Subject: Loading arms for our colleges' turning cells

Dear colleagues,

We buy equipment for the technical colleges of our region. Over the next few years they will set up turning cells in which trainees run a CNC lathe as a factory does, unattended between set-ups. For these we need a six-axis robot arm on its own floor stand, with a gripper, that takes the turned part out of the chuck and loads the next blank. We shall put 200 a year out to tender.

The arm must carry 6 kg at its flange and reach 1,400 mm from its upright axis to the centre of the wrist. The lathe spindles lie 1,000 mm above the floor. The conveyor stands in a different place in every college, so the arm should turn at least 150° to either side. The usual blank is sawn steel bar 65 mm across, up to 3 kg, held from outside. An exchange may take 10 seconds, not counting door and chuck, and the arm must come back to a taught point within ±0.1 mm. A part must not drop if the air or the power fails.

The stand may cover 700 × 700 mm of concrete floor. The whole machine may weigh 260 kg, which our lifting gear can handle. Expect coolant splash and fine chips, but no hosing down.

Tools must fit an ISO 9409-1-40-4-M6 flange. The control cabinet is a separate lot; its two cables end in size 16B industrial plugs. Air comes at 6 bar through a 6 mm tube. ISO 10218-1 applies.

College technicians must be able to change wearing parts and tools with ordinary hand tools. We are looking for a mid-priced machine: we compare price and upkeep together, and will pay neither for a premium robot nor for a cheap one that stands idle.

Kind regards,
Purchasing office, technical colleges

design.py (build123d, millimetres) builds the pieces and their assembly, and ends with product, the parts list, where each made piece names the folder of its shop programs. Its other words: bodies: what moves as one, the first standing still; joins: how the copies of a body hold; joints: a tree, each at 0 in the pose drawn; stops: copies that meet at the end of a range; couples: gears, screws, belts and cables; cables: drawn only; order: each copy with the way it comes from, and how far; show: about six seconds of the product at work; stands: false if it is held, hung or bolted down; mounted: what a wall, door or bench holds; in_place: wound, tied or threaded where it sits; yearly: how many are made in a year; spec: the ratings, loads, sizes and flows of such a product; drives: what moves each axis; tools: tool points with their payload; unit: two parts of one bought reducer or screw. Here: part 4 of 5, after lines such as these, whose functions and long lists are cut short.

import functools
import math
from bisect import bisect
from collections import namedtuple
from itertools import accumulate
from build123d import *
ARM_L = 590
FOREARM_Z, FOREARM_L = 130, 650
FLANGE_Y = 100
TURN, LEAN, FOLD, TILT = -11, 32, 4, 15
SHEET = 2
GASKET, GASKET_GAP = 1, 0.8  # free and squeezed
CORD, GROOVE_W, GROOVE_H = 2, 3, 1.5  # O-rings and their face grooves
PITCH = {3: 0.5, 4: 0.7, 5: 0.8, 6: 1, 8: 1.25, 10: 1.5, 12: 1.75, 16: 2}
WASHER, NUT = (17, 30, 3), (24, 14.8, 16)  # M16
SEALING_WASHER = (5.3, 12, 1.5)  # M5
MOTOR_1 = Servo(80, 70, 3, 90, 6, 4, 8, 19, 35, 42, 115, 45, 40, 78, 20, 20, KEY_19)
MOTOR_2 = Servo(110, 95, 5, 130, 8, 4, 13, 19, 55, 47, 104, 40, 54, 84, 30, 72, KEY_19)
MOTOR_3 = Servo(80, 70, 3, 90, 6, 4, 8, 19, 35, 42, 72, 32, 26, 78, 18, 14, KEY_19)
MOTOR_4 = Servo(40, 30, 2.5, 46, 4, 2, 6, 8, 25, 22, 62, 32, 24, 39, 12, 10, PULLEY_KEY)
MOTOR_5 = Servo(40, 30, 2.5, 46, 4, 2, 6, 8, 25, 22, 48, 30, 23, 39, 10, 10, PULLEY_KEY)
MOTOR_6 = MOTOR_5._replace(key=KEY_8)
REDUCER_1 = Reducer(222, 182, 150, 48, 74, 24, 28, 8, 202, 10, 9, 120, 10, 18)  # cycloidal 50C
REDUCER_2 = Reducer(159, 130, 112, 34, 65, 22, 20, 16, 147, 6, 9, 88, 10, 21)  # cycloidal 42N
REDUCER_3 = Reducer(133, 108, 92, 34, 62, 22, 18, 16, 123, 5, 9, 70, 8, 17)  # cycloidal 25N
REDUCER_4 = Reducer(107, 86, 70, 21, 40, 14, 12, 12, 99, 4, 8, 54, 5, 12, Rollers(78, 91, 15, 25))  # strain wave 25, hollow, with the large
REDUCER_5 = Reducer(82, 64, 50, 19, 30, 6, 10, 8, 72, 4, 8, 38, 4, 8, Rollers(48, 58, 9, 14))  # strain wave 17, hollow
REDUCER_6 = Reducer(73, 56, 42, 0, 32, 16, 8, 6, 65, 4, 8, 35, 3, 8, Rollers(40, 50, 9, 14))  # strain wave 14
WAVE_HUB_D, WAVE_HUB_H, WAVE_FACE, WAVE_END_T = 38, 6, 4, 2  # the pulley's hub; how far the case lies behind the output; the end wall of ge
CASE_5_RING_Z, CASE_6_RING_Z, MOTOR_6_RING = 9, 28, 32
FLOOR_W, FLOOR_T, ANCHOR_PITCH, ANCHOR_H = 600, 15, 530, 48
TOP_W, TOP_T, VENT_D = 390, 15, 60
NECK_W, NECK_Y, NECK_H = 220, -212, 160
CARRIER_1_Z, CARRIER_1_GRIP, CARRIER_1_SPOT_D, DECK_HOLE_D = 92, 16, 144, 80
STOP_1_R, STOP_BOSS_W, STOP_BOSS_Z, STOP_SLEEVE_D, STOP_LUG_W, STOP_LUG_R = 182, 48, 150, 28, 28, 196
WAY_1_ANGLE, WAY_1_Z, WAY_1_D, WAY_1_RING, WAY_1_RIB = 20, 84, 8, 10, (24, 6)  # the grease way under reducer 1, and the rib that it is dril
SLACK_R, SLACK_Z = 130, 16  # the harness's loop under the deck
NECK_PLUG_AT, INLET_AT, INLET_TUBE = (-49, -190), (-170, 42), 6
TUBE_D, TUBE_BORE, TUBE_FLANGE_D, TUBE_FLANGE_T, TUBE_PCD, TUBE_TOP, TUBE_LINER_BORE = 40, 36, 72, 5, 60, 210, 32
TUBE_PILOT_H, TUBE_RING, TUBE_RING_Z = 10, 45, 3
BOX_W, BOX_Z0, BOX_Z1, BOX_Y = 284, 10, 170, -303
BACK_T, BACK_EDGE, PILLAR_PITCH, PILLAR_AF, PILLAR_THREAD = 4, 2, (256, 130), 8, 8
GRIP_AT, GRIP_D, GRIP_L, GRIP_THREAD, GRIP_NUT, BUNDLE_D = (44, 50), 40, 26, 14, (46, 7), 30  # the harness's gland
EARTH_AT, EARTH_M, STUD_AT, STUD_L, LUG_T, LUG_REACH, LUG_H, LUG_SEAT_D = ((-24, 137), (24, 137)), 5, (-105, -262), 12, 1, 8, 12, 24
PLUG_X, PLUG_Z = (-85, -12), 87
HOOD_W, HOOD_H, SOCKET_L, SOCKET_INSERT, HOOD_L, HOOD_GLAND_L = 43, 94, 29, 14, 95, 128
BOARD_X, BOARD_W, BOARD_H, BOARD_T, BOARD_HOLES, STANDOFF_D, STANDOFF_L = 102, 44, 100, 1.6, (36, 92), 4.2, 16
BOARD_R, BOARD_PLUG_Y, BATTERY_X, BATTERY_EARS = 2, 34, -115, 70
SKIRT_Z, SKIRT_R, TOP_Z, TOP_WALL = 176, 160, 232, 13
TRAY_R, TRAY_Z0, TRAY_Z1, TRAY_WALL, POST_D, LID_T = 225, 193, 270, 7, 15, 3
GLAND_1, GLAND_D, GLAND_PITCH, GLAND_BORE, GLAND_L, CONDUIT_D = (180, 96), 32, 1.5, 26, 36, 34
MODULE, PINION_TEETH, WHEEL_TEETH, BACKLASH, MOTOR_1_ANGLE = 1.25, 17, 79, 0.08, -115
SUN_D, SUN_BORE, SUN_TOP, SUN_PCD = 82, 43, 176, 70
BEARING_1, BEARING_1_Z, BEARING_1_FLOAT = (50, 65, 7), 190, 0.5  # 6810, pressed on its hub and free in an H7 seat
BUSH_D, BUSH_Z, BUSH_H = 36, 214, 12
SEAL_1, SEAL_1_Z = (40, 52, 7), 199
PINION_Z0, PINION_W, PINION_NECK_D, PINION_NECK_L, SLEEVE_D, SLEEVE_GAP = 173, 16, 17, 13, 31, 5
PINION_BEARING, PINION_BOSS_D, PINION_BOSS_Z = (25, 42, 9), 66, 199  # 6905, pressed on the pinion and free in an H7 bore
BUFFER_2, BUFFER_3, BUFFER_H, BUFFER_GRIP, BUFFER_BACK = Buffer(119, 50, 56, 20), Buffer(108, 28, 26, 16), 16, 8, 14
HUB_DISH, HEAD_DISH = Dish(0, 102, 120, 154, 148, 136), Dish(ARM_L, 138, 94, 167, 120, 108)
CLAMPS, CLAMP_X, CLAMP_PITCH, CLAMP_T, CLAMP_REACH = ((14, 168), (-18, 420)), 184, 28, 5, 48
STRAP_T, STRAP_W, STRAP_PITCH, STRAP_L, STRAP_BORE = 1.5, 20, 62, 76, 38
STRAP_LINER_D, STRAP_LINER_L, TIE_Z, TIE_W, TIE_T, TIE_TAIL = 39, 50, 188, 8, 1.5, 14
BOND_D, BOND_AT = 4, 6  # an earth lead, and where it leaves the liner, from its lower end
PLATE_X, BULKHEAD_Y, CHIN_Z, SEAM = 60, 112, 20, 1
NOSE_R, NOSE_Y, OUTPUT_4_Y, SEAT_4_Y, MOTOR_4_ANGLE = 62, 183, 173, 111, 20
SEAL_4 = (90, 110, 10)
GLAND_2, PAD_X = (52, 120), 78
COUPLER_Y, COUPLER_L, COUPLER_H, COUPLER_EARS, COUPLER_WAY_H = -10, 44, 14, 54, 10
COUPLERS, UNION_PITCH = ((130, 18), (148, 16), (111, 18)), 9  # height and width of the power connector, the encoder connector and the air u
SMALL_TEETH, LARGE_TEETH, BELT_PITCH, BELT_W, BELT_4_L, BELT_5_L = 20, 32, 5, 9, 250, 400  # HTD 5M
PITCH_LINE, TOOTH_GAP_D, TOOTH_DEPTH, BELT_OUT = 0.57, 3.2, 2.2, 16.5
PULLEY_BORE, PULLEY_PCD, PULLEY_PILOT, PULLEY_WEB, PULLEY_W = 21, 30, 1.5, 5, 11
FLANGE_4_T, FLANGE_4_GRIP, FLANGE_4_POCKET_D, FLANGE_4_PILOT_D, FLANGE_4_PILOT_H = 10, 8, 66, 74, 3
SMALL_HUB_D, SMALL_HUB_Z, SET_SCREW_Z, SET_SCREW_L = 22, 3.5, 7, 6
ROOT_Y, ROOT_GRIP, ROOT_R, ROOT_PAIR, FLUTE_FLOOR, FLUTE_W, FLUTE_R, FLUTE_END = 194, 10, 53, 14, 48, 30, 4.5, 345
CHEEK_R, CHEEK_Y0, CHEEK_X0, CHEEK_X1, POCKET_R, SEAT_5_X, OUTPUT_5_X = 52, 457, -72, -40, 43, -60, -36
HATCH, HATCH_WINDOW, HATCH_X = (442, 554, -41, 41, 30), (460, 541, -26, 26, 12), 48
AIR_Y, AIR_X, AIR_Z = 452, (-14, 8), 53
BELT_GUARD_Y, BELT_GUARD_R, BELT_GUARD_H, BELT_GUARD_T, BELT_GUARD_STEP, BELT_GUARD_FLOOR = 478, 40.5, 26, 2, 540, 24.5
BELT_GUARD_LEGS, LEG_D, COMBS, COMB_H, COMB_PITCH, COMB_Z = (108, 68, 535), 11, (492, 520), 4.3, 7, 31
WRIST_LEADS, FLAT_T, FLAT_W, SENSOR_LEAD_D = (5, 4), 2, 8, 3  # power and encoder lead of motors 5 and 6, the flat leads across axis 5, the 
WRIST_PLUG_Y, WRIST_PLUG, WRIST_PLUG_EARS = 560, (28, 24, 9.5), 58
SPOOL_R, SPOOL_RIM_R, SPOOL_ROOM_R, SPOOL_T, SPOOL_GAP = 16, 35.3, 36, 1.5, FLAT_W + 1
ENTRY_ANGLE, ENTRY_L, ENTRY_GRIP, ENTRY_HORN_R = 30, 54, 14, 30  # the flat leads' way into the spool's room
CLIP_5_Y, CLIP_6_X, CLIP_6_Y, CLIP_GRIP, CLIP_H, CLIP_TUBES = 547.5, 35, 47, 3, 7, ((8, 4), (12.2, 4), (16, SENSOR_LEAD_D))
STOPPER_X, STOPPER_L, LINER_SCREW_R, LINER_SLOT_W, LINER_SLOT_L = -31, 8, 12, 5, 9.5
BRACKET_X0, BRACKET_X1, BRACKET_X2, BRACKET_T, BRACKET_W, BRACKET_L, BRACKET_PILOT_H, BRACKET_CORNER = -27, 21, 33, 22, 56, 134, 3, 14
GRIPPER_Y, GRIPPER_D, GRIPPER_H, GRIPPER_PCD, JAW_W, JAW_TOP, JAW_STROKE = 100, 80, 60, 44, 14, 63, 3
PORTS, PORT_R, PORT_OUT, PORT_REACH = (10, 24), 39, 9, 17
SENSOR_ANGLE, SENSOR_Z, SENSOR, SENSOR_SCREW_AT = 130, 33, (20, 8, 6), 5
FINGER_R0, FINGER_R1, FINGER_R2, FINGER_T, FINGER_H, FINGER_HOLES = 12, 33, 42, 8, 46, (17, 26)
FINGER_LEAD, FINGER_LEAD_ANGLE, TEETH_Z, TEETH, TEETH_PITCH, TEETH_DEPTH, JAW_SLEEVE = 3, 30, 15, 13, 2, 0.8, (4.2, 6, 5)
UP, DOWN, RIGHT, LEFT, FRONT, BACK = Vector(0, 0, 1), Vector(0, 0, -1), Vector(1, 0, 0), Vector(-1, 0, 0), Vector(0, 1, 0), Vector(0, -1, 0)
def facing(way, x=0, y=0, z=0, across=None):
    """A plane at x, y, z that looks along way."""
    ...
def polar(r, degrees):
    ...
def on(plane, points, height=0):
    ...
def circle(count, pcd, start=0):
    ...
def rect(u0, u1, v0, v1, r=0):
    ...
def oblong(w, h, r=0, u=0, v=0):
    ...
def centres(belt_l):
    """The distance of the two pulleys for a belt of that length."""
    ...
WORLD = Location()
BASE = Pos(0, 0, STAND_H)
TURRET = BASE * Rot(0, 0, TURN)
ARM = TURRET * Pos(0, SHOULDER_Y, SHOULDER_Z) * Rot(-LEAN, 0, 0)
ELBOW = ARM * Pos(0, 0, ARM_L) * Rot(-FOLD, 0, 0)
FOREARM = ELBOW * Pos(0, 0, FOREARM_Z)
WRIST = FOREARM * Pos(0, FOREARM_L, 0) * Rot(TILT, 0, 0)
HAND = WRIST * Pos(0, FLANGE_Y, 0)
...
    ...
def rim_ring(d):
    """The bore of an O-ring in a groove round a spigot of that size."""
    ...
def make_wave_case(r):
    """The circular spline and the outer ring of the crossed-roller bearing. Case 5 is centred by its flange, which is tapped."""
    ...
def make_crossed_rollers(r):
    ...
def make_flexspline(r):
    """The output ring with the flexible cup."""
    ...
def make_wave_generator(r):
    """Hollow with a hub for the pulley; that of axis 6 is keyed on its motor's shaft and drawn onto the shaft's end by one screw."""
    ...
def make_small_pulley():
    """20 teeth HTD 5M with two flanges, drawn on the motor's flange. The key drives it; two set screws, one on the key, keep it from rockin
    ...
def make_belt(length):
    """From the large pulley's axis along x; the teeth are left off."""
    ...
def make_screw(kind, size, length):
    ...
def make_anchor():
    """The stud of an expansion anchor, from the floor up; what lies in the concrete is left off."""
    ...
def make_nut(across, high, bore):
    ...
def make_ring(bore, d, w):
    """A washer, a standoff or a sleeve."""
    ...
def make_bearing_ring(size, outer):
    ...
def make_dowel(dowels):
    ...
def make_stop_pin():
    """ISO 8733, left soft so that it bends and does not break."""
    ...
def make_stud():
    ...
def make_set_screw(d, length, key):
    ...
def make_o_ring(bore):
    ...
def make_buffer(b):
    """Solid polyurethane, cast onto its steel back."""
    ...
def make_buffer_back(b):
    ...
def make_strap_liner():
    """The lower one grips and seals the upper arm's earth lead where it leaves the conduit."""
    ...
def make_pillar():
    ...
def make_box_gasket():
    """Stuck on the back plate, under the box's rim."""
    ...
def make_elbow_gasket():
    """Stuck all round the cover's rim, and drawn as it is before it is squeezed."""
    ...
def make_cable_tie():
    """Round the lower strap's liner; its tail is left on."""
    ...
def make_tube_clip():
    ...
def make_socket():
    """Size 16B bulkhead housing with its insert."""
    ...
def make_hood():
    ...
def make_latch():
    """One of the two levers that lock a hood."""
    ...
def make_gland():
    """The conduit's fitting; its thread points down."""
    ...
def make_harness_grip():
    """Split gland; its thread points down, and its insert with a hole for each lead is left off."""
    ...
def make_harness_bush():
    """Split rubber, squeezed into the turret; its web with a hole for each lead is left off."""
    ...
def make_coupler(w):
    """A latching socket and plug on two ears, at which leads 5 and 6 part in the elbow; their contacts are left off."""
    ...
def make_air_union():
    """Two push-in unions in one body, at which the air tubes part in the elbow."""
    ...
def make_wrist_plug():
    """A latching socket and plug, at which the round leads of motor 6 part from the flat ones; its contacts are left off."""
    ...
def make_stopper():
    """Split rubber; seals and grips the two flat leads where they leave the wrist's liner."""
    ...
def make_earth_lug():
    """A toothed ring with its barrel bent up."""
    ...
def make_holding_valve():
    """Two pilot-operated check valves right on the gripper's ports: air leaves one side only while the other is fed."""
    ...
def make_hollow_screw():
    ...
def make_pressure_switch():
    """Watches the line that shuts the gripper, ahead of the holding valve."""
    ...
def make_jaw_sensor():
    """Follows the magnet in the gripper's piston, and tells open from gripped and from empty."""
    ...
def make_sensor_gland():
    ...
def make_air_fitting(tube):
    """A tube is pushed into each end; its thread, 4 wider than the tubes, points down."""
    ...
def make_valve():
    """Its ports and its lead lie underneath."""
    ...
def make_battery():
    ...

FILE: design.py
def make_gripper():
    """One piston moves the three jaws by a wedge, and a spring behind it keeps them shut without air."""
    with BuildPart() as p:
        turned([(0, 0), (GRIPPER_D / 2, 0, 1), (GRIPPER_D / 2, GRIPPER_H, 1), (0, GRIPPER_H)])
        for a in JAW_ANGLES:
            way = facing(UP, across=RIGHT.rotate(Axis.Z, a))
            prism(rect(8, GRIPPER_D, -JAW_W / 2 - 0.05, JAW_W / 2 + 0.05), way, GRIPPER_H - 10, GRIPPER_H, CUT)
            prism(rect(14 - JAW_STROKE, 29 + JAW_STROKE, -10.05, 10.05), way, GRIPPER_H - 16.05, GRIPPER_H - 9.95, CUT)
        rounds(on(Plane.XY, circle(3, GRIPPER_PCD, 60)), UP, 5, 0, 11)
        rounds(on(Plane.XY, circle(2, GRIPPER_PCD, 90)), UP, GRIPPER_DOWELS.d, 0, GRIPPER_DOWELS.reamed)
        for port in PORT_PLANES:
            disc(port, 11, 0, 2, CUT)
            disc(port, 5, -6, 0, CUT)
        prism(oblong(SENSOR[0] + 0.4, SENSOR[1] + 0.4, 1), SENSOR_SEAT, 0, 2, CUT)
        tapped(SENSOR_SCREW)
    return p.part


def make_jaw():
    with BuildPart() as p:
        prism(rect(14, 29, -10, 10), Plane.XY, GRIPPER_H - 16, GRIPPER_H - 10)
        prism(rect(FINGER_R0, FINGER_R1, -JAW_W / 2, JAW_W / 2), Plane.XY, GRIPPER_H - 9.9, JAW_TOP)
        prism(rect(14, 29, -JAW_W / 2, JAW_W / 2), Plane.XY, GRIPPER_H - 10, GRIPPER_H)
        holes = on(Plane.XY, [(r, 0) for r in FINGER_HOLES], JAW_TOP)
        rounds(holes, DOWN, FINGER_SCREWS.size, 0, FINGER_SCREWS.thread)
        rounds(holes, DOWN, JAW_SLEEVE[1], 0, JAW_SLEEVE[2] / 2)
    return p.part


# ---- Assembly
def place(frame, plane, z=0):
    return frame * plane.location * Pos(0, 0, z)


def stand_on(frame, spot, way, z=0):
    return place(frame, Plane(spot, z_dir=way), z)


def screwed(s):
    return [stand_on(s.frame, spot, s.way, s.grip) * make_screw(s.kind, s.size, s.length) for spot in s.spots]


def pinned(d):
    pin = make_dowel(d)
    return [stand_on(d.frame, spot, d.way, -d.length / 2) * pin for spot in d.spots]


M1, M2, M3, M4, M5, M6 = place(TURRET, SEAT_1), place(TURRET, SEAT_2), place(ELBOW, SEAT_3), place(ELBOW, SEAT_4), place(FOREARM, SEAT_5), place(WRIST, SEAT_6)
MOTORS = {1: (MOTOR_1, M1), 2: (MOTOR_2, M2), 3: (MOTOR_3, M3), 4: (MOTOR_4, M4), 5: (MOTOR_5, M5), 6: (MOTOR_6, M6)}
R1, R2, R3, R4, R5, R6 = place(TURRET, UNIT_1), place(TURRET, CASE_2), place(ELBOW, CASE_3), place(ELBOW, CASE_4), place(FOREARM, CASE_5), place(WRIST, UNIT_6)
GLANDS = [place(TURRET, facing(UP, *GLAND_1, TRAY_Z1 + LID_T)), place(ELBOW, facing(RIGHT, PAD_X, *GLAND_2))]
SOCKETS = [place(BASE, facing(BACK, x, BOX_Y, PLUG_Z)) for x in PLUG_X]
JAWS = [place(HAND, GRIPPER) * Rot(0, 0, a) for a in JAW_ANGLES]
BOARD = place(BASE, facing(BACK, BOARD_X, NECK_Y, BOX_MID), STANDOFF_L)
BATTERY = place(BASE, facing(BACK, BATTERY_X, NECK_Y, BOX_MID), BACK_T)
EARTH_LUGS = [*[place(BASE, plane) for plane in (*BOX_EARTHS, STUD_SEAT)], place(TURRET, TURRET_EARTH), place(ARM, ARM_EARTH), place(ELBOW, ELBOW_EARTH)]
STRAP_X = CLAMP_X + CLAMP_T + STRAP_BORE / 2
SEALED = (BOX_SCREWS, REAR_SCREW, CHIN_SCREW, SIDE_SCREWS)


def bearings_of(k):
    m, at = MOTORS[k]
    return [at * Pos(0, 0, z) * make_motor_bearing(m) for z in bearing_places(m)]


def plugs_of(k):
    m, at = MOTORS[k]
    return [place(at, plane) * make_motor_plug(m) for plane in plug_places(m)]


def races_of(r, at):
    return [at * Pos(0, 0, z) * make_main_bearing(r) for z in race_places(r)]


if __name__ == "__main__":
    large_pulley, small_pulley, motor_plate, set_screw = make_large_pulley(), make_small_pulley(), make_motor_plate(), make_set_screw(3, SET_SCREW_L, 1.5)
    socket, hood, latch, gland, air_fitting, tube_clip = make_socket(), make_hood(), make_latch(), make_gland(), make_air_fitting(4), make_tube_clip()
    clamp_plate, strap, jaw, finger = make_clamp_plate(), make_strap(), make_jaw(), make_finger()
    anchor, washer, nut = make_anchor(), make_ring(*WASHER), make_nut(*NUT)
    standoff, grease_plug = make_ring(3, STANDOFF_D, STANDOFF_L), make_set_screw(PLUG_M, PLUG_L, 5)
    earth_lug, lock_nut, small_nut, hollow_screw, pillar, box_end = make_earth_lug(), make_nut(7, 5, 4), make_nut(5.5, 4, 3), make_hollow_screw(), make_pillar(), make_box_end()
    buffer_2, buffer_3, sealing_washer = make_buffer(BUFFER_2), make_buffer(BUFFER_3), make_ring(*SEALING_WASHER)
    back_2, back_3, strap_liner, jaw_sleeve = make_buffer_back(BUFFER_2), make_buffer_back(BUFFER_3), make_strap_liner(), make_ring(*JAW_SLEEVE)
    assembly = Compound(children=[
        WORLD * make_floor_plate(),  # Floor plate-1
        Pos(0, 0, FLOOR_T) * make_column(),  # Column-1
        BASE * make_top_plate(),  # Top plate-1
        *[Pos(spot) * anchor for spot in ANCHORS],  # Floor anchor
        *[stand_on(WORLD, spot, UP, FLOOR_T) * washer for spot in ANCHORS],  # Anchor washer

        *[stand_on(WORLD, spot, UP, FLOOR_T + WASHER[2]) * nut for spot in ANCHORS],  # Anchor nut
        BASE * make_base(),  # Base-1
        *screwed(FOOT_BOLTS),  # Foot bolt
        *[stand_on(BASE, spot, DOWN, TOP_T) * nut for spot in FOOT_BOLTS.spots],  # Foot nut
        *pinned(FOOT_DOWELS),  # Foot dowel
        stand_on(BASE, STOP_PIN.spots[0], DOWN, -STOP_PIN.length / 2) * make_stop_pin(),  # Stop pin-1
        BASE * Pos(STOP_PIN.spots[0]) * make_ring(STOP_PIN.d - 0.4, STOP_SLEEVE_D, STOP_PIN.length / 2),  # Stop sleeve-1
        BASE * Pos(NECK_HOLES[0][0]) * grease_plug,  # Neck plug-1
        place(BASE, INLET) * make_air_fitting(INLET_TUBE),  # Air inlet-1
        BASE * make_back_plate(),  # Back plate-1
        *screwed(BACK_SCREWS),  # Back plate screw
        place(BASE, GRIP) * make_harness_grip(),  # Harness gland-1
        place(BASE, GRIP, -BACK_T - GRIP_NUT[1]) * make_nut(*GRIP_NUT, GRIP_D),  # Harness gland nut-1
        *[at * earth_lug for at in EARTH_LUGS],  # Earth lug
        *screwed(EARTH_SCREWS),  # Earth screw
        place(BASE, STUD_SEAT, -SHEET) * make_stud(),  # Earth stud-1
        place(BASE, STUD_SEAT, LUG_T) * make_nut(8, 6.2, EARTH_M),  # Earth nut-1
        *[stand_on(BASE, spot, BACK, -STANDOFF_L) * standoff for spot in BOARD_SCREWS.spots],  # Standoff
        BOARD * make_battery_board(),  # Battery board-1
        *screwed(BOARD_SCREWS),  # Board screw
        BATTERY * make_battery(),  # Battery-1
        *screwed(BATTERY_SCREWS),  # Battery screw
        BASE * make_junction_box(),  # Junction box-1
        *[place(BASE, BOX_SECTION, x) * box_end for x in (-BOX_W / 2, BOX_W / 2 - SHEET)],  # Box end
        place(BASE, BACK_FACE, BACK_T) * make_box_gasket(),  # Box gasket-1
        *[stand_on(BASE, spot, BACK) * pillar for spot in PILLARS.spots],  # Pillar
        *screwed(BOX_SCREWS),  # Box screw
        *[stand_on(s.frame, spot, s.way, s.grip - SEALING_WASHER[2]) * sealing_washer for s in SEALED for spot in s.spots],  # Sealing washer
        SOCKETS[0] * socket,  # Socket-1
        SOCKETS[0] * hood,  # Hood-1
        *[SOCKETS[0] * Rot(0, 0, a) * latch for a in (0, 180)],  # Latch
        SOCKETS[1] * socket,  # Signal socket-1
        SOCKETS[1] * hood,  # Signal hood-1
        *[SOCKETS[1] * Rot(0, 0, a) * latch for a in (0, 180)],  # Signal latch
        *screwed(SOCKET_SCREWS),  # Socket screw
        *[stand_on(BASE, spot, FRONT, SHEET) * lock_nut for spot in SOCKET_SCREWS.spots],  # Socket nut
        place(BASE, UNIT_1) * make_carrier(REDUCER_1),  # Carrier 1-1
        *screwed(CARRIER_1_SCREWS),  # Carrier 1 screw
        *pinned(DOWEL_1),  # Carrier 1 dowel
        place(BASE, UNIT_1) * make_cable_tube(),  # Cable tube-1
        place(BASE, facing(DOWN, z=TUBE_TOP)) * make_tube_liner(),  # Tube liner-1
        place(BASE, WAY_1, CARRIER_1_Z - GROOVE_H / 2) * make_o_ring(WAY_1_RING),  # Grease O ring-1
        place(BASE, UNIT_1, TUBE_RING_Z + GROOVE_W / 2) * make_o_ring(TUBE_RING),  # Tube O ring-1
        *screwed(TUBE_SCREWS),  # Tube screw
        TURRET * make_turret(),  # Turret-1
        R1 * make_cycloid_case(REDUCER_1),  # Case 1-1
        *races_of(REDUCER_1, R1),  # Main bearing 1
        R1 * Pos(0, 0, 8) * make_lip_seal(reducer_seal(REDUCER_1)),  # Oil seal 1-1
        R1 * Pos(0, 0, flange_top(REDUCER_1) - GROOVE_H / 2) * make_o_ring(case_ring(REDUCER_1)),  # Case 1 O ring-1
        *screwed(CASE_1_SCREWS),  # Case 1 screw
        R1 * make_sun(),  # Sun gear-1
        TURRET * make_centre_wheel(),  # Centre wheel-1
        *screwed(WHEEL_SCREWS),  # Wheel screw
        TURRET * Pos(0, 0, BEARING_1_Z) * make_bearing_ring(BEARING_1, False),  # Wheel bearing inner ring-1
        TURRET * Pos(0, 0, BEARING_1_Z) * make_bearing_ring(BEARING_1, True),  # Wheel bearing outer ring-1
        place(TURRET, facing(DOWN, z=SEAL_1_Z + SEAL_1[2])) * make_lip_seal(SEAL_1),  # Tube seal-1
        TURRET * Pos(0, 0, BUSH_Z) * make_harness_bush(),  # Harness bush-1
        TURRET * Pos(*MOTOR_1_XY, PINION_Z0) * Rot(0, 0, PINION_TURN) * make_pinion(),  # Pinion-1
        *screwed(PINION_SCREW),  # Pinion screw
        TURRET * Pos(*MOTOR_1_XY, PINION_BEARING_Z) * make_bearing_ring(PINION_BEARING, False),  # Pinion bearing inner ring-1
        TURRET * Pos(*MOTOR_1_XY, PINION_BEARING_Z) * make_bearing_ring(PINION_BEARING, True),  # Pinion bearing outer ring-1
        M1 * make_stator(MOTOR_1),  # Stator 1-1
        M1 * Rot(0, 0, 180 - PINION_TURN) * make_rotor(MOTOR_1),  # Rotor 1-1
        M1 * make_brake(MOTOR_1),  # Brake 1-1
        M1 * make_encoder(MOTOR_1),  # Encoder 1-1
        *bearings_of(1),  # Motor 1 bearing
        *plugs_of(1),  # Motor 1 plug
        M1 * Pos(0, 0, GROOVE_H / 2) * make_o_ring(motor_ring(MOTOR_1)),  # Motor 1 O ring-1
        *screwed(MOTOR_1_SCREWS),  # Motor 1 screw
        *[place(TURRET, stop) * buffer_2 for stop in STOPS_2],  # Buffer 2
        *[place(TURRET, stop) * back_2 for stop in STOPS_2],  # Buffer 2 back
        *screwed(BUFFER_2_SCREWS),  # Buffer 2 screw
        *screwed(TURRET_EARTH_SCREW),  # Turret earth screw
        *[stand_on(*plug) * grease_plug for plug in GREASE_PLUGS],  # Grease plug
        place(TURRET, LID) * make_turret_cover(),  # Turret cover-1
        *screwed(LID_SCREWS),  # Turret cover screw
        place(TURRET, VALVE) * make_valve(),  # Valve-1
        *screwed(VALVE_SCREWS),  # Valve screw
        *[at * gland for at in GLANDS],  # Conduit fitting
        GLANDS[0] * Pos(0, 0, -LID_T - 6) * make_nut(38, 6, GLAND_D),  # Conduit nut-1
        R2 * make_cycloid_case(REDUCER_2),  # Case 2-1
        *races_of(REDUCER_2, R2),  # Main bearing 2
        R2 * Pos(0, 0, 8) * make_lip_seal(reducer_seal(REDUCER_2)),  # Oil seal 2-1
        R2 * Pos(0, 0, flange_top(REDUCER_2) - GROOVE_H / 2) * make_o_ring(case_ring(REDUCER_2)),  # Case 2 O ring-1
        *screwed(CASE_2_SCREWS),  # Case 2 screw
        M2 * make_input_gear(MOTOR_2, INPUT_2_SCREW),  # Input gear 2-1
        *screwed(INPUT_2_SCREW),  # Input 2 screw
        M2 * make_stator(MOTOR_2),  # Stator 2-1
        M2 * make_rotor(MOTOR_2),  # Rotor 2-1
        M2 * make_brake(MOTOR_2),  # Brake 2-1
        M2 * make_encoder(MOTOR_2),  # Encoder 2-1
        *bearings_of(2),  # Motor 2 bearing
        *plugs_of(2),  # Motor 2 plug
        M2 * Pos(0, 0, GROOVE_H / 2) * make_o_ring(motor_ring(MOTOR_2)),  # Motor 2 O ring-1
        *screwed(MOTOR_2_SCREWS),  # Motor 2 screw
        ARM * make_upper_arm(),  # Upper arm-1
        place(ARM, CARRIER_2) * make_carrier(REDUCER_2),  # Carrier 2-1
        place(ARM, CARRIER_2, -GROOVE_H / 2) * make_o_ring(carrier_ring(REDUCER_2)),  # Carrier 2 O ring-1
        *screwed(CARRIER_2_SCREWS),  # Carrier 2 screw
        *pinned(DOWEL_2),  # Carrier 2 dowel
        place(ARM, CARRIER_3) * make_carrier(REDUCER_3),  # Carrier 3-1
        place(ARM, CARRIER_3, -GROOVE_H / 2) * make_o_ring(carrier_ring(REDUCER_3)),  # Carrier 3 O ring-1
        *screwed(CARRIER_3_SCREWS),  # Carrier 3 screw
        *pinned(DOWEL_3),  # Carrier 3 dowel
        place(ARM, facing(RIGHT, HUB_DISH.seat)) * make_hub_cover(),  # Hub cover-1
        *screwed(HUB_SCREWS),  # Hub cover screw
        place(ARM, facing(RIGHT, HEAD_DISH.seat, 0, ARM_L)) * make_head_cover(),  # Head cover-1
        *screwed(HEAD_SCREWS),  # Head cover screw
        *[place(ARM, facing(RIGHT, CLAMP_X, y, z)) * clamp_plate for y, z in CLAMPS],  # Clamp plate
        *screwed(CLAMP_SCREWS),  # Clamp plate screw
        *[place(ARM, facing(RIGHT, CLAMP_X + CLAMP_T, y - CLAMP_REACH, z)) * strap for y, z in CLAMPS],  # Strap
        *screwed(STRAP_SCREWS),  # Strap screw
        *[ARM * Pos(STRAP_X, y - CLAMP_REACH, z - STRAP_LINER_L / 2) * strap_liner for y, z in CLAMPS],  # Strap liner
        ARM * Pos(STRAP_X, CLAMPS[0][0] - CLAMP_REACH, TIE_Z - TIE_W / 2) * make_cable_tie(),  # Cable tie-1
        *screwed(ARM_EARTH_SCREW),  # Arm earth screw
        ELBOW * make_elbow_housing(),  # Elbow housing-1
        place(ELBOW, COUPLER_SEATS[0]) * make_coupler(COUPLERS[0][1]),  # Elbow connector-1
        place(ELBOW, COUPLER_SEATS[1]) * make_coupler(COUPLERS[1][1]),  # Encoder connector-1
        place(ELBOW, COUPLER_SEATS[2]) * make_air_union(),  # Air union-1
        *screwed(COUPLER_SCREWS),  # Connector screw
        *screwed(ELBOW_EARTH_SCREW),  # Elbow earth screw
        R3 * make_cycloid_case(REDUCER_3),  # Case 3-1
        *races_of(REDUCER_3, R3),  # Main bearing 3
        R3 * Pos(0, 0, 8) * make_lip_seal(reducer_seal(REDUCER_3)),  # Oil seal 3-1
        R3 * Pos(0, 0, flange_top(REDUCER_3) - GROOVE_H / 2) * make_o_ring(case_ring(REDUCER_3)),  # Case 3 O ring-1
        *screwed(CASE_3_SCREWS),  # Case 3 screw
        *[place(ELBOW, stop) * buffer_3 for stop in STOPS_3],  # Buffer 3
        *[place(ELBOW, stop) * back_3 for stop in STOPS_3],  # Buffer 3 back
        *screwed(BUFFER_3_SCREWS),  # Buffer 3 screw
        M3 * make_input_gear(MOTOR_3, INPUT_3_SCREW),  # Input gear 3-1
        *screwed(INPUT_3_SCREW),  # Input 3 screw
        M3 * make_stator(MOTOR_3),  # Stator 3-1
        M3 * make_rotor(MOTOR_3),  # Rotor 3-1
        M3 * make_brake(MOTOR_3),  # Brake 3-1
        M3 * make_encoder(MOTOR_3),  # Encoder 3-1
        *bearings_of(3),  # Motor 3 bearing
        *plugs_of(3),  # Motor 3 plug
        M3 * Pos(0, 0, GROOVE_H / 2) * make_o_ring(motor_ring(MOTOR_3)),  # Motor 3 O ring-1
        *screwed(MOTOR_3_SCREWS),  # Motor 3 screw
        R4 * make_wave_case(REDUCER_4),  # Case 4-1
        R4 * make_crossed_rollers(REDUCER_4),  # Crossed rollers 4-1
        R4 * Pos(0, 0, WAVE_FACE) * make_lip_seal(wave_seal(REDUCER_4)),  # Oil seal 4-1
        R4 * make_flexspline(REDUCER_4),  # Flexspline 4-1
        R4 * make_wave_generator(REDUCER_4),  # Wave generator 4-1
        *screwed(CASE_4_SCREWS),  # Case 4 screw
        *[at * Pos(0, 0, r.length + WAVE_HUB_H) * large_pulley for r, at in ((REDUCER_4, R4), (REDUCER_5, R5))],  # Large pulley
        *screwed(PULLEY_4_SCREWS),  # Pulley 4 screw
        *[at * small_pulley for at in (M4, M5)],  # Small pulley
        *[place(at, plane, SET_SCREW_L) * set_screw for at in (M4, M5) for plane in SET_SCREWS],  # Pulley set screw
        M4 * Pos(-centres(BELT_4_L), 0, BELT_OUT) * make_belt(BELT_4_L),  # Belt 4-1
        *[at * motor_plate for at in (M4, M5)],  # Motor plate
        *screwed(PLATE_4_SCREWS),  # Plate 4 screw
        M4 * make_stator(MOTOR_4),  # Stator 4-1
        M4 * make_rotor(MOTOR_4),  # Rotor 4-1
        M4 * make_brake(MOTOR_4),  # Brake 4-1
        M4 * make_encoder(MOTOR_4),  # Encoder 4-1
        *bearings_of(4),  # Motor 4 bearing
        *plugs_of(4),  # Motor 4 plug
        *screwed(MOTOR_4_SCREWS),  # Motor 4 screw
        place(ELBOW, facing(BACK, 0, NOSE_Y, FOREARM_Z)) * make_lip_seal(SEAL_4),  # Forearm seal-1
        ELBOW * make_elbow_cover(),  # Elbow cover-1
        ELBOW * make_elbow_gasket(),  # Elbow gasket-1
        *screwed(REAR_SCREW),  # Elbow rear screw
        *screwed(CHIN_SCREW),  # Elbow chin screw
        *screwed(SIDE_SCREWS),  # Elbow side screw
        FOREARM * make_forearm_flange(),  # Forearm flange-1
        *screwed(OUTPUT_4_SCREWS),  # Output 4 screw
        *pinned(DOWEL_4),  # Output 4 dowel
        place(FOREARM, OUTPUT_4, -FLANGE_4_GRIP) * make_forearm_liner(),  # Forearm liner-1
        FOREARM * make_forearm(),  # Forearm-1
        *screwed(ROOT_SCREWS),  # Forearm screw
        *pinned(ROOT_DOWEL),  # Forearm dowel
        R5 * make_wave_case(REDUCER_5),  # Case 5-1
        R5 * make_crossed_rollers(REDUCER_5),  # Crossed rollers 5-1
        R5 * Pos(0, 0, WAVE_FACE) * make_lip_seal(wave_seal(REDUCER_5)),  # Oil seal 5-1
        place(WRIST, OUTPUT_5) * make_flexspline(REDUCER_5),  # Flexspline 5-1
        R5 * make_wave_generator(REDUCER_5),  # Wave generator 5-1
        R5 * Pos(0, 0, CASE_5_RING_Z) * make_o_ring(rim_ring(REDUCER_5.flange_d)),  # Case 5 O ring-1
        *screwed(CASE_5_SCREWS),  # Case 5 screw
        *screwed(PULLEY_5_SCREWS),  # Pulley 5 screw
        M5 * Pos(-centres(BELT_5_L), 0, BELT_OUT) * make_belt(BELT_5_L),  # Belt 5-1
        *screwed(PLATE_5_SCREWS),  # Plate 5 screw
        M5 * make_stator(MOTOR_5),  # Stator 5-1
        M5 * make_rotor(MOTOR_5),  # Rotor 5-1
        M5 * make_brake(MOTOR_5),  # Brake 5-1
        M5 * make_encoder(MOTOR_5),  # Encoder 5-1
        *bearings_of(5),  # Motor 5 bearing
        *plugs_of(5),  # Motor 5 plug
        *screwed(MOTOR_5_SCREWS),  # Motor 5 screw
        place(FOREARM, BELT_GUARD) * make_belt_guard(),  # Belt guard-1
        *screwed(BELT_GUARD_SCREWS),  # Belt guard screw
        place(FOREARM, WRIST_PLUG_SEAT) * make_wrist_plug(),  # Wrist connector-1
        *screwed(WRIST_PLUG_SCREWS),  # Wrist connector screw
        *[stand_on(FOREARM, spot, RIGHT, BELT_GUARD_T) * small_nut for spot in WRIST_PLUG_SCREWS.spots],  # Wrist connector nut
        place(FOREARM, facing(LEFT, CHEEK_X0)) * make_side_gasket(),  # Side gasket-1
        place(FOREARM, facing(LEFT, CHEEK_X0), GASKET_GAP) * make_side_cover(),  # Side cover-1
        *screwed(SIDE_COVER_SCREWS),  # Side cover screw
        place(FOREARM, facing(RIGHT, HATCH_X)) * make_hatch_gasket(),  # Hatch gasket-1
        place(FOREARM, facing(RIGHT, HATCH_X), GASKET_GAP) * make_hatch(),  # Hatch-1
        *screwed(HATCH_SCREWS),  # Hatch screw
        place(FOREARM, SENSOR_GLAND) * make_sensor_gland(),  # Hatch gland-1
        place(FOREARM, SENSOR_GLAND, -SHEET - 3) * make_nut(11, 3, 8),  # Hatch gland nut-1
        *[FOREARM * Pos(x, AIR_Y, AIR_Z) * air_fitting for x in AIR_X],  # Air fitting
        *[place(frame, plane) * tube_clip for frame, plane in zip((FOREARM, WRIST), CLIPS)],  # Tube clip
        *screwed(CLIP_5_SCREW),  # Forearm clip screw
        *screwed(CLIP_6_SCREW),  # Wrist clip screw
        WRIST * make_wrist_body(),  # Wrist body-1
        *screwed(OUTPUT_5_SCREWS),  # Output 5 screw
        *pinned(DOWEL_5),  # Output 5 dowel
        place(WRIST, LINER_5_SEAT) * make_wrist_liner(),  # Wrist liner-1
        *screwed(LINER_SCREW),  # Liner screw

        place(WRIST, SPOOL) * make_spool(),  # Lead spool-1
        place(place(WRIST, SPOOL), SPOOL_SCREW, SET_SCREW_L) * set_screw,  # Spool set screw-1
        place(WRIST, facing(LEFT, STOPPER_X)) * make_stopper(),  # Lead stopper-1
        R6 * make_wave_case(REDUCER_6),  # Case 6-1
        R6 * make_crossed_rollers(REDUCER_6),  # Crossed rollers 6-1
        R6 * Pos(0, 0, WAVE_FACE) * make_lip_seal(wave_seal(REDUCER_6)),  # Oil seal 6-1
        R6 * make_flexspline(REDUCER_6),  # Flexspline 6-1
        R6 * make_wave_generator(REDUCER_6),  # Wave generator 6-1
        *screwed(INPUT_6_SCREW),  # Input 6 screw
        R6 * Pos(0, 0, CASE_6_RING_Z) * make_o_ring(rim_ring(REDUCER_6.body_d)),  # Case 6 O ring-1
        *screwed(CASE_6_SCREWS),  # Case 6 screw
        M6 * make_stator(MOTOR_6),  # Stator 6-1
        M6 * make_rotor(MOTOR_6),  # Rotor 6-1
        M6 * make_brake(MOTOR_6),  # Brake 6-1
        M6 * make_encoder(MOTOR_6),  # Encoder 6-1
        *bearings_of(6),  # Motor 6 bearing
        *plugs_of(6),  # Motor 6 plug
        M6 * Pos(0, 0, -GROOVE_H / 2) * make_o_ring(MOTOR_6_RING),  # Motor 6 O ring-1
        *screwed(MOTOR_6_SCREWS),  # Motor 6 screw
        HAND * make_tool_flange(),  # Tool flange-1
        *screwed(OUTPUT_6_SCREWS),  # Output 6 screw
        *pinned(DOWEL_6),  # Output 6 dowel
        HAND * make_gripper_bracket(),  # Gripper bracket-1
        *pinned(TOOL_DOWEL),  # Tool dowel
        *screwed(TOOL_SCREWS),  # Tool screw
        place(HAND, GRIPPER) * make_gripper(),  # Gripper-1
        *screwed(GRIPPER_SCREWS),  # Gripper screw
        *pinned(GRIPPER_DOWELS),  # Gripper dowel
        place(HAND, GRIPPER) * make_holding_valve(),  # Holding valve-1
        *[place(place(HAND, GRIPPER), port) * hollow_screw for port in PORT_PLANES],  # Hollow screw
        place(place(HAND, GRIPPER), SWITCH) * make_pressure_switch(),  # Pressure switch-1
        place(place(HAND, GRIPPER), SENSOR_SEAT) * make_jaw_sensor(),  # Jaw sensor-1
        *screwed(SENSOR_SCREW),  # Jaw sensor screw
        *[at * jaw for at in JAWS],  # Jaw
        *[at * Pos(0, 0, JAW_TOP) * finger for at in JAWS],  # Finger
        *[stand_on(HAND, spot, LEFT, -JAW_SLEEVE[2] / 2) * jaw_sleeve for spot in FINGER_SCREWS.spots],  # Jaw sleeve
        *screwed(FINGER_SCREWS),  # Finger screw
    ])


# ---- Product
def spot(frame, *p):
    return list((frame * Pos(*p)).position)


def way(frame, v):
    return list((frame * Pos(v)).position - frame.position)


def ones(*names):
    return [f"{name}-1" for name in names]


def many(name, *numbers):
    return [f"{name}-{k}" for k in numbers]


def copies(*sets):
    return [f"{s.name}-{k + 1}" for s in sets for k in range(len(s.spots))]


def made(folder, material, finish):
    return {"folder": folder, "material": material, "finish": finish}


def bought(name, grams, finish="steel", material="steel", threads=()):
    return {"bought": name, "grams": grams, "finish": finish, "material": material, **({"threads": list(threads)} if threads else {})}


def thread(d, start, end, male=False, pitch=None):
    return {"male": male, "d": d, "pitch": pitch or PITCH[d], "from": list(start), "to": list(end)}


def tapped_at(points, d, z0, z1):
    return [thread(d, (u, v, z0), (u, v, z1)) for u, v in points]


YELLOW, BLACK, MOTOR_BLACK = "#f0d210 paint", "#1c1c1e paint", "#1e1e20 paint"
STEEL, IRON, ALU, SHEET_STEEL, BAR_ALU, GEAR_STEEL = "mild steel S235", "ductile iron", "aluminium A356", "steel DC01", "aluminium 6061-T6", "case-hardening steel 16MnCr5"
SCREWS = [FOOT_BOLTS, BACK_SCREWS, EARTH_SCREWS, BOX_SCREWS, SOCKET_SCREWS, BOARD_SCREWS, BATTERY_SCREWS, CARRIER_1_SCREWS, TUBE_SCREWS, CASE_1_SCREWS, WHEEL_SCREWS, PINION_SCREW, MOTOR_1_SCREWS,
          MOTOR_2_SCREWS, CASE_2_SCREWS, INPUT_2_SCREW, BUFFER_2_SCREWS, TURRET_EARTH_SCREW, LID_SCREWS, VALVE_SCREWS, CARRIER_2_SCREWS, CARRIER_3_SCREWS, HUB_SCREWS, HEAD_SCREWS, CLAMP_SCREWS,
          STRAP_SCREWS, ARM_EARTH_SCREW, CASE_3_SCREWS, MOTOR_3_SCREWS, INPUT_3_SCREW, BUFFER_3_SCREWS, ELBOW_EARTH_SCREW, COUPLER_SCREWS, REAR_SCREW, CHIN_SCREW, SIDE_SCREWS, CASE_4_SCREWS,
          PULLEY_4_SCREWS, MOTOR_4_SCREWS, PLATE_4_SCREWS, OUTPUT_4_SCREWS, ROOT_SCREWS, CASE_5_SCREWS, PULLEY_5_SCREWS, MOTOR_5_SCREWS, PLATE_5_SCREWS, BELT_GUARD_SCREWS, SIDE_COVER_SCREWS,
          WRIST_PLUG_SCREWS, HATCH_SCREWS, CLIP_5_SCREW, CLIP_6_SCREW, LINER_SCREW, OUTPUT_5_SCREWS, CASE_6_SCREWS, MOTOR_6_SCREWS, INPUT_6_SCREW, OUTPUT_6_SCREWS, TOOL_SCREWS, GRIPPER_SCREWS, SENSOR_SCREW, FINGER_SCREWS]
DOWELS = [FOOT_DOWELS, *OUTPUT_DOWELS.values(), ROOT_DOWEL, TOOL_DOWEL, GRIPPER_DOWELS]
SERVOS = {1: ("80 frame 750 W 2.39 Nm", 3800), 2: ("110 frame 1500 W 4.78 Nm", 7200), 3: ("80 frame short 750 W 2.39 Nm", 3000),
          4: ("40 frame 150 W 0.48 Nm", 800), 5: ("40 frame 100 W 0.32 Nm", 600), 6: ("40 frame 100 W 0.32 Nm", 600)}
CYCLOIDS = {1: (REDUCER_1, "hollow cycloidal reducer 50C 32.54:1 490 Nm", 14600), 2: (REDUCER_2, "cycloidal reducer 42N 164.07:1 412 Nm", 6300), 3: (REDUCER_3, "cycloidal reducer 25N 137:1 245 Nm", 3800)}
# The forearm and 6 kg tilt the bearing of reducer 4 with 63 Nm at rest, 240 Nm when axes 1 to 3 all reach the 12 rad/s2 to which the controller holds them, and 310 Nm in an emergency stop.
WAVES = {4: (REDUCER_4, "sealed hollow strain wave reducer size 25 50:1 39 Nm, output bearing for 258 Nm running and 700 Nm static", 1650),
         5: (REDUCER_5, "sealed hollow strain wave reducer size 17 50:1 21 Nm", 700), 6: (REDUCER_6, "sealed strain wave reducer size 14 50:1 7 Nm", 520)}


def servo_pieces(k):
    m, (size, grams) = MOTORS[k][0], SERVOS[k]
    name = f"AC servo motor {size} 220 V, {4500 if k < 4 else 6000} rpm in short moves, with shaft seal, 24 V brake and absolute encoder, axis {k}"
    end = tapped_at([(0, 0)], m.key.screw, m.shaft_l, m.shaft_l - m.key.depth)
    return {f"Stator {k}": bought(name, round(grams * 0.54), MOTOR_BLACK), f"Rotor {k}": bought(name, round(grams * 0.19), threads=end), f"Brake {k}": bought(name, round(grams * 0.16), MOTOR_BLACK),
            f"Encoder {k}": bought(name, round(grams * 0.05), MOTOR_BLACK, "aluminium"), f"Motor {k} bearing": bought(name, round(grams * 0.018)),
            f"Motor {k} plug": bought(name, round(grams * 0.012), "#5c6450 paint" if k == 2 else "black plastic", "aluminium" if k == 2 else "PA6")}


def cycloid_pieces(k):
    r, name, grams = CYCLOIDS[k]
    threads = tapped_at(out_holes(r), r.out_screw, 0, r.out_depth) + (tapped_at(circle(4, TUBE_PCD, 45), 5, 0, 10) if k == 1 else [])
    sun = tapped_at(circle(6, SUN_PCD), 4, SUN_TOP - CARRIER_1_Z, SUN_TOP - CARRIER_1_Z - 8)
    return {f"Case {k}": bought(name, round(grams * 0.33), "blackened steel"), f"Carrier {k}": bought(name, round(grams * 0.56), threads=threads), f"Main bearing {k}": bought(name, round(grams * 0.03)),
            f"Oil seal {k}": bought(name, 20, "black rubber", "rubber FKM"), ("Sun gear" if k == 1 else f"Input gear {k}"): bought(name, round(grams * 0.045), threads=sun if k == 1 else ()),
            f"Case {k} O ring": {"bought": f"ORING {case_ring(r)}x{CORD}"}, f"Motor {k} O ring": {"bought": f"ORING {motor_ring(MOTORS[k][0])}x{CORD}"},
            ("Tube O ring" if k == 1 else f"Carrier {k} O ring"): {"bought": f"ORING {TUBE_RING if k == 1 else carrier_ring(r)}x{CORD}"}}


def wave_pieces(k):
    r, name, grams = WAVES[k]
    hub = tapped_at(circle(4, PULLEY_PCD, 45), 3, r.length + WAVE_HUB_H, r.length + 0.1) if r.hollow_d else ()
    flange = tapped_at(case_holes(r), r.case_screw, flange_top(r), flange_top(r) - CASE_5_SCREWS.thread) if r is REDUCER_5 else ()
    return {f"Case {k}": bought(name, round(grams * 0.5), threads=flange), f"Crossed rollers {k}": bought(name, round(grams * 0.05)), f"Oil seal {k}": bought(name, 3, "black rubber", "rubber FKM"),
            f"Flexspline {k}": bought(name, round(grams * 0.31), threads=tapped_at(out_holes(r), r.out_screw, 0, r.out_depth)), f"Wave generator {k}": bought(name, round(grams * 0.14), threads=hub)}


def motor_fixed(k):
    return [*ones(f"Stator {k}", f"Brake {k}", f"Encoder {k}"), *many(f"Motor {k} bearing", 1, 2), *many(f"Motor {k} plug", 1, 2)]


def motor(k):
    return [*motor_fixed(k), f"Rotor {k}-1"]


def cycloid_fixed(k):
    return [*ones(f"Case {k}", f"Oil seal {k}"), *many(f"Main bearing {k}", 1, 2)]


def cycloid(k):
    return [*cycloid_fixed(k), f"Carrier {k}-1"]


def wave_fixed(k):
    return ones(f"Case {k}", f"Crossed rollers {k}", f"Oil seal {k}")


def wave(k):
    return [*wave_fixed(k), *ones(f"Flexspline {k}", f"Wave generator {k}")]


def put(names, frame=WORLD, v=None, travel=0):
    step = {"put": [names] if isinstance(names, str) else names}
    return step if v is None else {**step, "from": way(frame, v), "travel": travel}


def drive_in(s):
    return put(copies(s), s.frame, s.way, s.length + 5)


def drive_in_sealed(s):
    """Each screw follows its sealing washer."""
    first = sum(len(before.spots) for before in SEALED[: SEALED.index(s)])
    return [put([f"Sealing washer-{first + k + 1}" for k in range(len(s.spots))], s.frame, s.way, 10), drive_in(s)]


def slip_in(s, aside):
    """Screws that are brought in from the side."""
    return [{"put": [name], "path": [way(s.frame, s.way * (s.length + 3)), way(s.frame, aside(p))]} for name, p in zip(copies(s), s.spots)]


def press_in(d):
    return put(copies(d), d.frame, -d.way, d.length)


def plug_in(frame):
    return [put(f"Grease plug-{k}", frame, out, 15) for k, (link, _, out) in enumerate(GREASE_PLUGS, 1) if link is frame]


def buffers(k):
    return [*many(f"Buffer {k}", 1, 2), *many(f"Buffer {k} back", 1, 2)]


def group(name, *steps):
    return {"group": name, "steps": list(steps)}


def hinge(name, parent, child, frame, axis, span=None):
    return {"name": name, "type": "hinge", "on": parent, "moves": child, "at": spot(frame, 0, 0, 0), "axis": way(frame, axis), **({"range": span} if span else {})}


CONNECTOR = "heavy-duty connector size 16B, 40 crimp contacts 16 A 500 V, pins on the robot, with coding pins and two latches"
SIGNAL_CONNECTOR = "heavy-duty screened connector size 16B, 72 crimp contacts 10 A 250 V, sockets on the robot, with coding pins and two latches"
GRIPPER_NAME = "pneumatic three-jaw gripper actuator, 63 mm bore, 6 mm stroke, with a closing spring that keeps 110 N a jaw"
BEARING_NAME, PINION_BEARING_NAME = "ball bearing 6810-2RS 50x65x7", "ball bearing 6905 C3 25x42x9"
GEAR_1 = WHEEL_TEETH / PINION_TEETH


# ---- Harness: a run is a list of (body, point, direction)
FRAMES = {"base": BASE, "turret": TURRET, "upper arm": ARM, "elbow": ELBOW, "forearm": FOREARM, "wrist": WRIST, "hand": HAND}


def via(body, *stations):
    return [(body, Vector(spot(FRAMES[body], *p)), Vector(way(FRAMES[body], Vector(d))).normalized()) for p, d in stations]


def arc(centre, start, axis, sweep):
    """Stations every 45 degrees on a bend; start points from its centre to the first."""
    spokes = [start.rotate(Axis((0, 0, 0), axis), a) for a in range(0, sweep + 1, 45)]
    return [(Vector(centre) + spoke, axis.cross(spoke)) for spoke in spokes]


def strand(run, r, angle):
    """One lead of a bundle, r off its middle."""
    out, before = [], run[0][2]
    across = Plane((0, 0, 0), z_dir=before).x_dir.rotate(Axis((0, 0, 0), before), angle)
    for body, p, d in run:
        if before.get_angle(d) > 0.01:
            across = across.rotate(Axis((0, 0, 0), before.cross(d)), before.get_angle(d))
        out.append((body, p + across * r, d))
        before = d
    return out


def plug_end(k, which, comes):
    """Where a lead that runs along comes meets the power plug (0) or the encoder plug (1) of motor k."""
    m, at = MOTORS[k]
    body = ("turret", "turret", "elbow", "elbow", "forearm", "wrist")[k - 1]
    plug, d = place(at, plug_places(m)[which]), Vector(way(FRAMES[body], Vector(comes))).normalized()
    end_on = d.dot(Vector(way(plug, DOWN))) > 0.9
    return [(body, Vector(spot(plug, 0, 0, m.plug_l / 2)) - d * (m.plug_l if end_on else m.plug_d) / 2, d)]


def socket_end(k, u, v):
    return via("base", ((PLUG_X[k] + u, BOX_Y + SOCKET_INSERT, PLUG_Z + v), FRONT))


def socket_rise(k, u, v):
    return socket_end(k, u, v) + via("base", ((PLUG_X[k] + u, LOOP_Y, PLUG_Z + v + 36), UP))


def bent(a, b):
    """The stations from a up to b; on one link, a sharp turn is laid as two arcs."""
    (body, p, s), (other, q, t) = a, b
    chord = q - p
    if body != other or max(s.get_angle(chord), t.get_angle(chord)) < 25:
        return [a]
    ahead = chord.dot(s + t)
    reach = chord.dot(chord) / (ahead + math.hypot(ahead, (s - t).length * chord.length))
    p, q = p + s * reach, q - t * reach
    middle = (body, (p + q) / 2, (q - p).normalized())
    return bent(a, middle) + bent(middle, b)


def lead(d, *runs, finish="black rubber"):
    run = [station for run in runs for station in run]
    run = [station for a, b in zip(run, run[1:]) for station in bent(a, b)] + run[-1:]
    return {"d": d, "finish": finish, "through": [[body, list(p), list(to)] for body, p, to in run]}


LOOP_Y, BOARD_PLUGS = -255, NECK_Y - STANDOFF_L - 9
BOX_LOOP = via("base", ((-15, LOOP_Y, 142), RIGHT), ((GRIP_AT[0], LOOP_Y, 90), DOWN))  # slack, so that the box can be drawn off the battery
# Between the gland and the turret's bush the leads lie loose in one loop under the deck: 1.08 m take the 170 degrees of axis 1, 160 a metre, in robot cable that is sold for 180.
SLACK_BEND = inward(SLACK_R)
SLACK = [*arc((0, 0, SLACK_Z), RIGHT * SLACK_R, UP, 225), *arc((-SLACK_BEND, -SLACK_BEND, SLACK_Z), Vector(polar(SLACK_BEND, 225)), UP, 135)[1:],
         *arc((0, -SLACK_BEND, SLACK_Z + SLACK_BEND), DOWN * SLACK_BEND, RIGHT, 90)[1:]]
RISER = via("base", *[((GRIP_AT[0], NECK_Y + y, GRIP_AT[1]), FRONT) for y in (5 - GRIP_THREAD, 2 * GRIP_L)], ((87, -80, 33), (1.5, 1, -0.6)), *SLACK) + via("turret", ((0, 0, TOP_Z - 8), UP))
TRAY_RUN = via("turret", ((52, 18, 254), (1, 0.2, 0)), ((100, 24, 251), RIGHT), ((GLAND_1[0], GLAND_1[1] - 40, TRAY_Z1 - 46), FRONT), ((*GLAND_1, TRAY_Z1 - 6), UP))
CONDUIT_R, CONDUIT_WAY = 110, UP.rotate(Axis.X, -38)
CONDUIT = (via("turret", ((*GLAND_1, TRAY_Z1 + LID_T + 10), UP), ((*GLAND_1, TRAY_Z1 + LID_T + GLAND_L), UP))
           + via("upper arm", *[((STRAP_X, y - CLAMP_REACH, z + s * STRAP_LINER_L / 2), UP) for y, z in CLAMPS for s in (-1, 1)])
           + via("elbow", *arc(Vector(PAD_X + GLAND_L, *GLAND_2) - CONDUIT_WAY * CONDUIT_R, RIGHT * CONDUIT_R, RIGHT.cross(CONDUIT_WAY), 90), ((PAD_X + 10, *GLAND_2), LEFT)))
ARM_RUN = TRAY_RUN + CONDUIT[1:-1] + via("elbow", ((PLATE_X, *GLAND_2), LEFT))
FOREARM_RUN = via("elbow", ((0, SEAT_4_Y - 6, FOREARM_Z), FRONT)) + via("forearm", ((0, ROOT_Y, 0), FRONT), ((0, 370, 0), FRONT))
LEADS = {"encoder 1": 5, "encoder 2": 5, "valve": 4, "air": INLET_TUBE, "encoder 3": 5, "encoder 4": 4, "encoder 5": WRIST_LEADS[1], "encoder 6": WRIST_LEADS[1], "hand": SENSOR_LEAD_D,
         "earth": BOND_D, "power 6": WRIST_LEADS[0], "power 5": WRIST_LEADS[0], "power 4": 5, "power 3": 8, "power 1": 8}  # their diameters, as they lie round power 2
ARM_SLOTS = ["encoder 3", "encoder 4", "encoder 5", "encoder 6", "hand", "shut", "open", "power 6", "power 5", "power 4", "earth", "bond"]
FOREARM_SLOTS = ARM_SLOTS[2:9]


def slot(run, bundle_d, names, name, start=0):
    """One of the leads that lie side by side round the outside of a bundle."""
    sizes = [LEADS.get(other, 4) for other in names]
    shares, k = [d / (bundle_d - d) for d in sizes], list(names).index(name)
    return strand(run, (bundle_d - sizes[k]) / 2, start + 360 * (sum(shares[:k]) + shares[k] / 2) / sum(shares))


def riser(name):
    return slot(BOX_LOOP + RISER, BUNDLE_D, LEADS, name, 81)


def arm_run(name):
    return slot(ARM_RUN, 22, ARM_SLOTS, name, -18)


def forearm_run(name):
    return slot(FOREARM_RUN, 15, FOREARM_SLOTS, name, -30)


def trunk(name):
    """The runs that a lead shares with the others, from its socket to the turret or the elbow."""
    k, power = list(LEADS).index(name), "power" in name
    return socket_rise(0 if power else 1, 8 * (-1) ** k, 6 * k - 90 if power else 3 * k - 39) + riser(name)[0 if power else 1:] + (arm_run(name) if name in ARM_SLOTS else [])


def lug_end(k, way):
    """At the barrel of earth lug k: way is 1 for a lead that leaves it, -1 for one that arrives."""
    body = ("base", "base", "base", "turret", "upper arm", "elbow")[k]
    barrel = EARTH_LUGS[k] * Pos(LUG_REACH, 0, LUG_H)
    return [(body, barrel.position, ((barrel * Pos(0, 0, way)).position - barrel.position))]


def coupler_in(k, off):
    """From the conduit round to the rear of connector k in the elbow, that far off its middle."""
    x, z = PLATE_X - COUPLER_WAY_H, COUPLERS[k][0] + off
    return via("elbow", ((x - 30, GLAND_2[0] - 26, (3 * z + GLAND_2[1]) / 4), (-0.1, -1, (z - GLAND_2[1]) / 80)), *arc((x - 16, COUPLER_Y - COUPLER_L / 2 - 4, z), LEFT * 16, UP, 180), ((x, COUPLER_Y - COUPLER_L / 2, z), FRONT))


def coupler_out(k, off):
    return via("elbow", ((PLATE_X - COUPLER_WAY_H, COUPLER_Y + COUPLER_L / 2, COUPLERS[k][0] + off), FRONT))


def wrist_leads(name, k, off, *onward):
    """One lead to connector k in the elbow, and one from there into the forearm."""
    return [lead(LEADS[name], trunk(name), coupler_in(k, off)), lead(LEADS[name], coupler_out(k, off), forearm_run(name), *onward)]


def guard_way(s):
    """Out of the cable window and through the combs to the connector on the belt guard; this stretch lies still."""
    x, z = SEAT_5_X - COMB_Z, s * COMB_PITCH / 2
    return via("forearm", ((-42, 452, z), (-1, 0.45, 0)), *arc((x + 20, BELT_GUARD_Y, z), BACK * 20, DOWN, 90), ((x, WRIST_PLUG_Y - WRIST_PLUG[0] / 2, z), FRONT))


def flat_way(s):
    """It makes 1.9 turns round the spool, 1.6 to 2.3 over the range of axis 5, in a room for 1.5 to 2.4; it is folded into the liner, where it lies still."""
    x, half, bend, steps = SPOOL.origin.X - SPOOL_H / 2, s * FLAT_T / 2, SPOOL_BEND, 16
    outer, inner, sweep = SPOOL_ROOM_R - FLAT_T + half, SPOOL_R + FLAT_T + half, 675 + ENTRY_ANGLE - TILT
    spokes = [UP.rotate(Axis.X, ENTRY_ANGLE - sweep * k / steps) * (outer + (inner - outer) * k / steps) for k in range(steps)]
    wound = [(Vector(x, FOREARM_L, 0) + spoke, LEFT.cross(spoke).normalized()) for spoke in spokes[: steps // 2 - 1]]
    turning = [(Vector(x, 0, 0) + spoke.rotate(Axis.X, -TILT), LEFT.cross(spoke.rotate(Axis.X, -TILT))) for spoke in spokes[steps // 2:]]
    start, ahead = wound[0]
    return (via("forearm", ((x, WRIST_PLUG_Y + WRIST_PLUG[0] / 2, half - 1), FRONT), (start - ahead * ENTRY_L, ahead), *wound)
            + via("wrist", *turning, *arc((x, -bend, bend), UP.rotate(Axis.X, 45) * (bend + half), LEFT, 135), *arc((x + bend, half, bend), LEFT * bend, BACK, 90)[1:],
                  *arc((STOPPER_X, -bend, 0), FRONT * (bend + half), DOWN, 90)))


COIL_R, COIL_Y, COIL_PITCH, COIL_QUARTERS = 38, 76, 8.4, 15
COIL_STRANDS = ((COIL_R, 0.5), (COIL_R, 0), (COIL_R + 3, 0.25))  # radius and share of the pitch: the two tubes, and the hand's lead that is bonded between them

def coil(n, k):
    """The nth quarter turn of strand k, counted from the top."""
    (r, share), turn, body = COIL_STRANDS[k], (Axis.Y, -90 * n), "wrist" if n < COIL_QUARTERS / 2 else "hand"
    y = COIL_Y + COIL_PITCH * (n / 4 + share) - FLANGE_Y * (body == "hand")
    return via(body, ((UP * r + FRONT * y).rotate(*turn), (LEFT * (2 * math.pi * r) + FRONT * COIL_PITCH).rotate(*turn)))


def clip_way(body, k, tube):
    return via(body, *[(CLIPS[k].from_local_coords((u, CLIP_TUBES[tube][0], CLIP_H / 2)), FRONT) for u in (-5, 5)])


def hand_way(k):
    """From the hatch in a bow past axis 5, and by a heat-set coil to the hand.
    A whole turn of axis 6 either way takes the coil to radius 30 or 52: clear of the flange, of the chuck and of the forearm."""
    return (clip_way("forearm", 0, k) + via("forearm", ((72, 618, CLIP_TUBES[k][0]), FRONT)) + clip_way("wrist", 1, k) + via("wrist", ((35, 72 - 2 * k, 17 + 4 * k), (-0.5, 1, 1)))
            + [station for n in range(COIL_QUARTERS) for station in coil(n, k)])


def air_tubes(k):
    """Three tubes shut (0) or open (1) the gripper: from the valve to the elbow's union, on to the forearm's top, and under the forearm to the hand."""
    x, port, name, off = AIR_X[k], VALVE.origin + Vector(6 * k - 3, 3, 0), ("shut", "open")[k], UNION_PITCH * (k - 0.5)
    runs = [via("turret", (port, DOWN), ((115, -120, 250), (0.4, 1, 0)), ((135 + 5 * k, -20, 244), FRONT)) + arm_run(name)[2:] + coupler_in(2, off),
            coupler_out(2, off) + forearm_run(name) + via("forearm", ((x, AIR_Y, AIR_Z - 14), UP), ((x, AIR_Y, AIR_Z + 2), UP)),
            via("forearm", ((x, AIR_Y, AIR_Z + 4), UP), ((x, AIR_Y, AIR_Z + 13), UP), ((x - 20, 442, 88), (-1, -0.6, 0)), ((-56 - 3 * k, 399 - 4 * k, 0), (0, -0.1, -1)),
                ((0, 408 - 5 * k, -56), (1, 0.4, 0)), ((57, 462 - 5 * k, -22 + 2 * k), (0.1, 1, 0.7)))
            + hand_way(k) + via("hand", ((24, 30 - 3 * k, -46), (0, 1, -0.2)), ((BRACKET_X1 - PORTS[1 - k], GRIPPER_Y - PORT_REACH, -PORT_R - PORT_OUT), FRONT))]
    return [lead(4, run, finish=AIR) for run in runs]


AIR, EARTH = "#e0501e plastic", "#9cc030 plastic"
HAND_BRANCH = via("hand", ((20, 26, -52), FRONT))
BOND_OUT = Vector(STRAP_X, CLAMPS[0][0] - CLAMP_REACH, CLAMPS[0][1] - STRAP_LINER_L / 2 + BOND_AT)
CABLES = [
    lead(LEADS["power 1"], trunk("power 1"), via("turret", ((-42, 8, 290), (-0.7, -0.1, 0.6))), plug_end(1, 0, BACK)),
    lead(LEADS["encoder 1"], trunk("encoder 1"), via("turret", ((-70, -2, 370), (-0.2, 0, 1))), plug_end(1, 1, BACK)),
    lead(10, socket_rise(0, 0, -20), BOX_LOOP, RISER, via("turret", ((-52, 8, 318), (-0.8, 0, 0.8)), ((-84, -14, 410), UP)), plug_end(2, 0, FRONT)),
    lead(LEADS["encoder 2"], trunk("encoder 2"), via("turret", ((-40, 12, 256), (-1, 0, 0)), ((-92, -22, 300), (-0.3, -0.1, 1)), ((-122, -31, 340), (-1, 0, 0.6)), ((-184, 6, 420), UP)), plug_end(2, 1, FRONT)),
    lead(LEADS["power 3"], trunk("power 3"), ARM_RUN, via("elbow", ((8, 12, 118), (-0.3, -1, 0)), ((-28, -44, 84), (-0.6, -0.3, -1))), plug_end(3, 0, DOWN)),
    lead(LEADS["encoder 3"], trunk("encoder 3"), via("elbow", ((-2, 14, 126), (-0.5, -1, 0)), ((-46, -48, 92), (-0.5, -0.4, -1)), ((-66, -54, 38), (-0.7, 0.1, -1))), plug_end(3, 1, (-0.3, 0, -1))),
    *[lead(LEADS[f"{kind} 4"], trunk(f"{kind} 4"), plug_end(4, which, (-1, -0.5, -0.2))) for which, kind in enumerate(("power", "encoder"))],
    *wrist_leads("power 5", 0, -3, plug_end(5, 0, FRONT)),
    *wrist_leads("encoder 5", 1, 0, plug_end(5, 1, FRONT)),
    *wrist_leads("power 6", 0, 3, guard_way(1)),
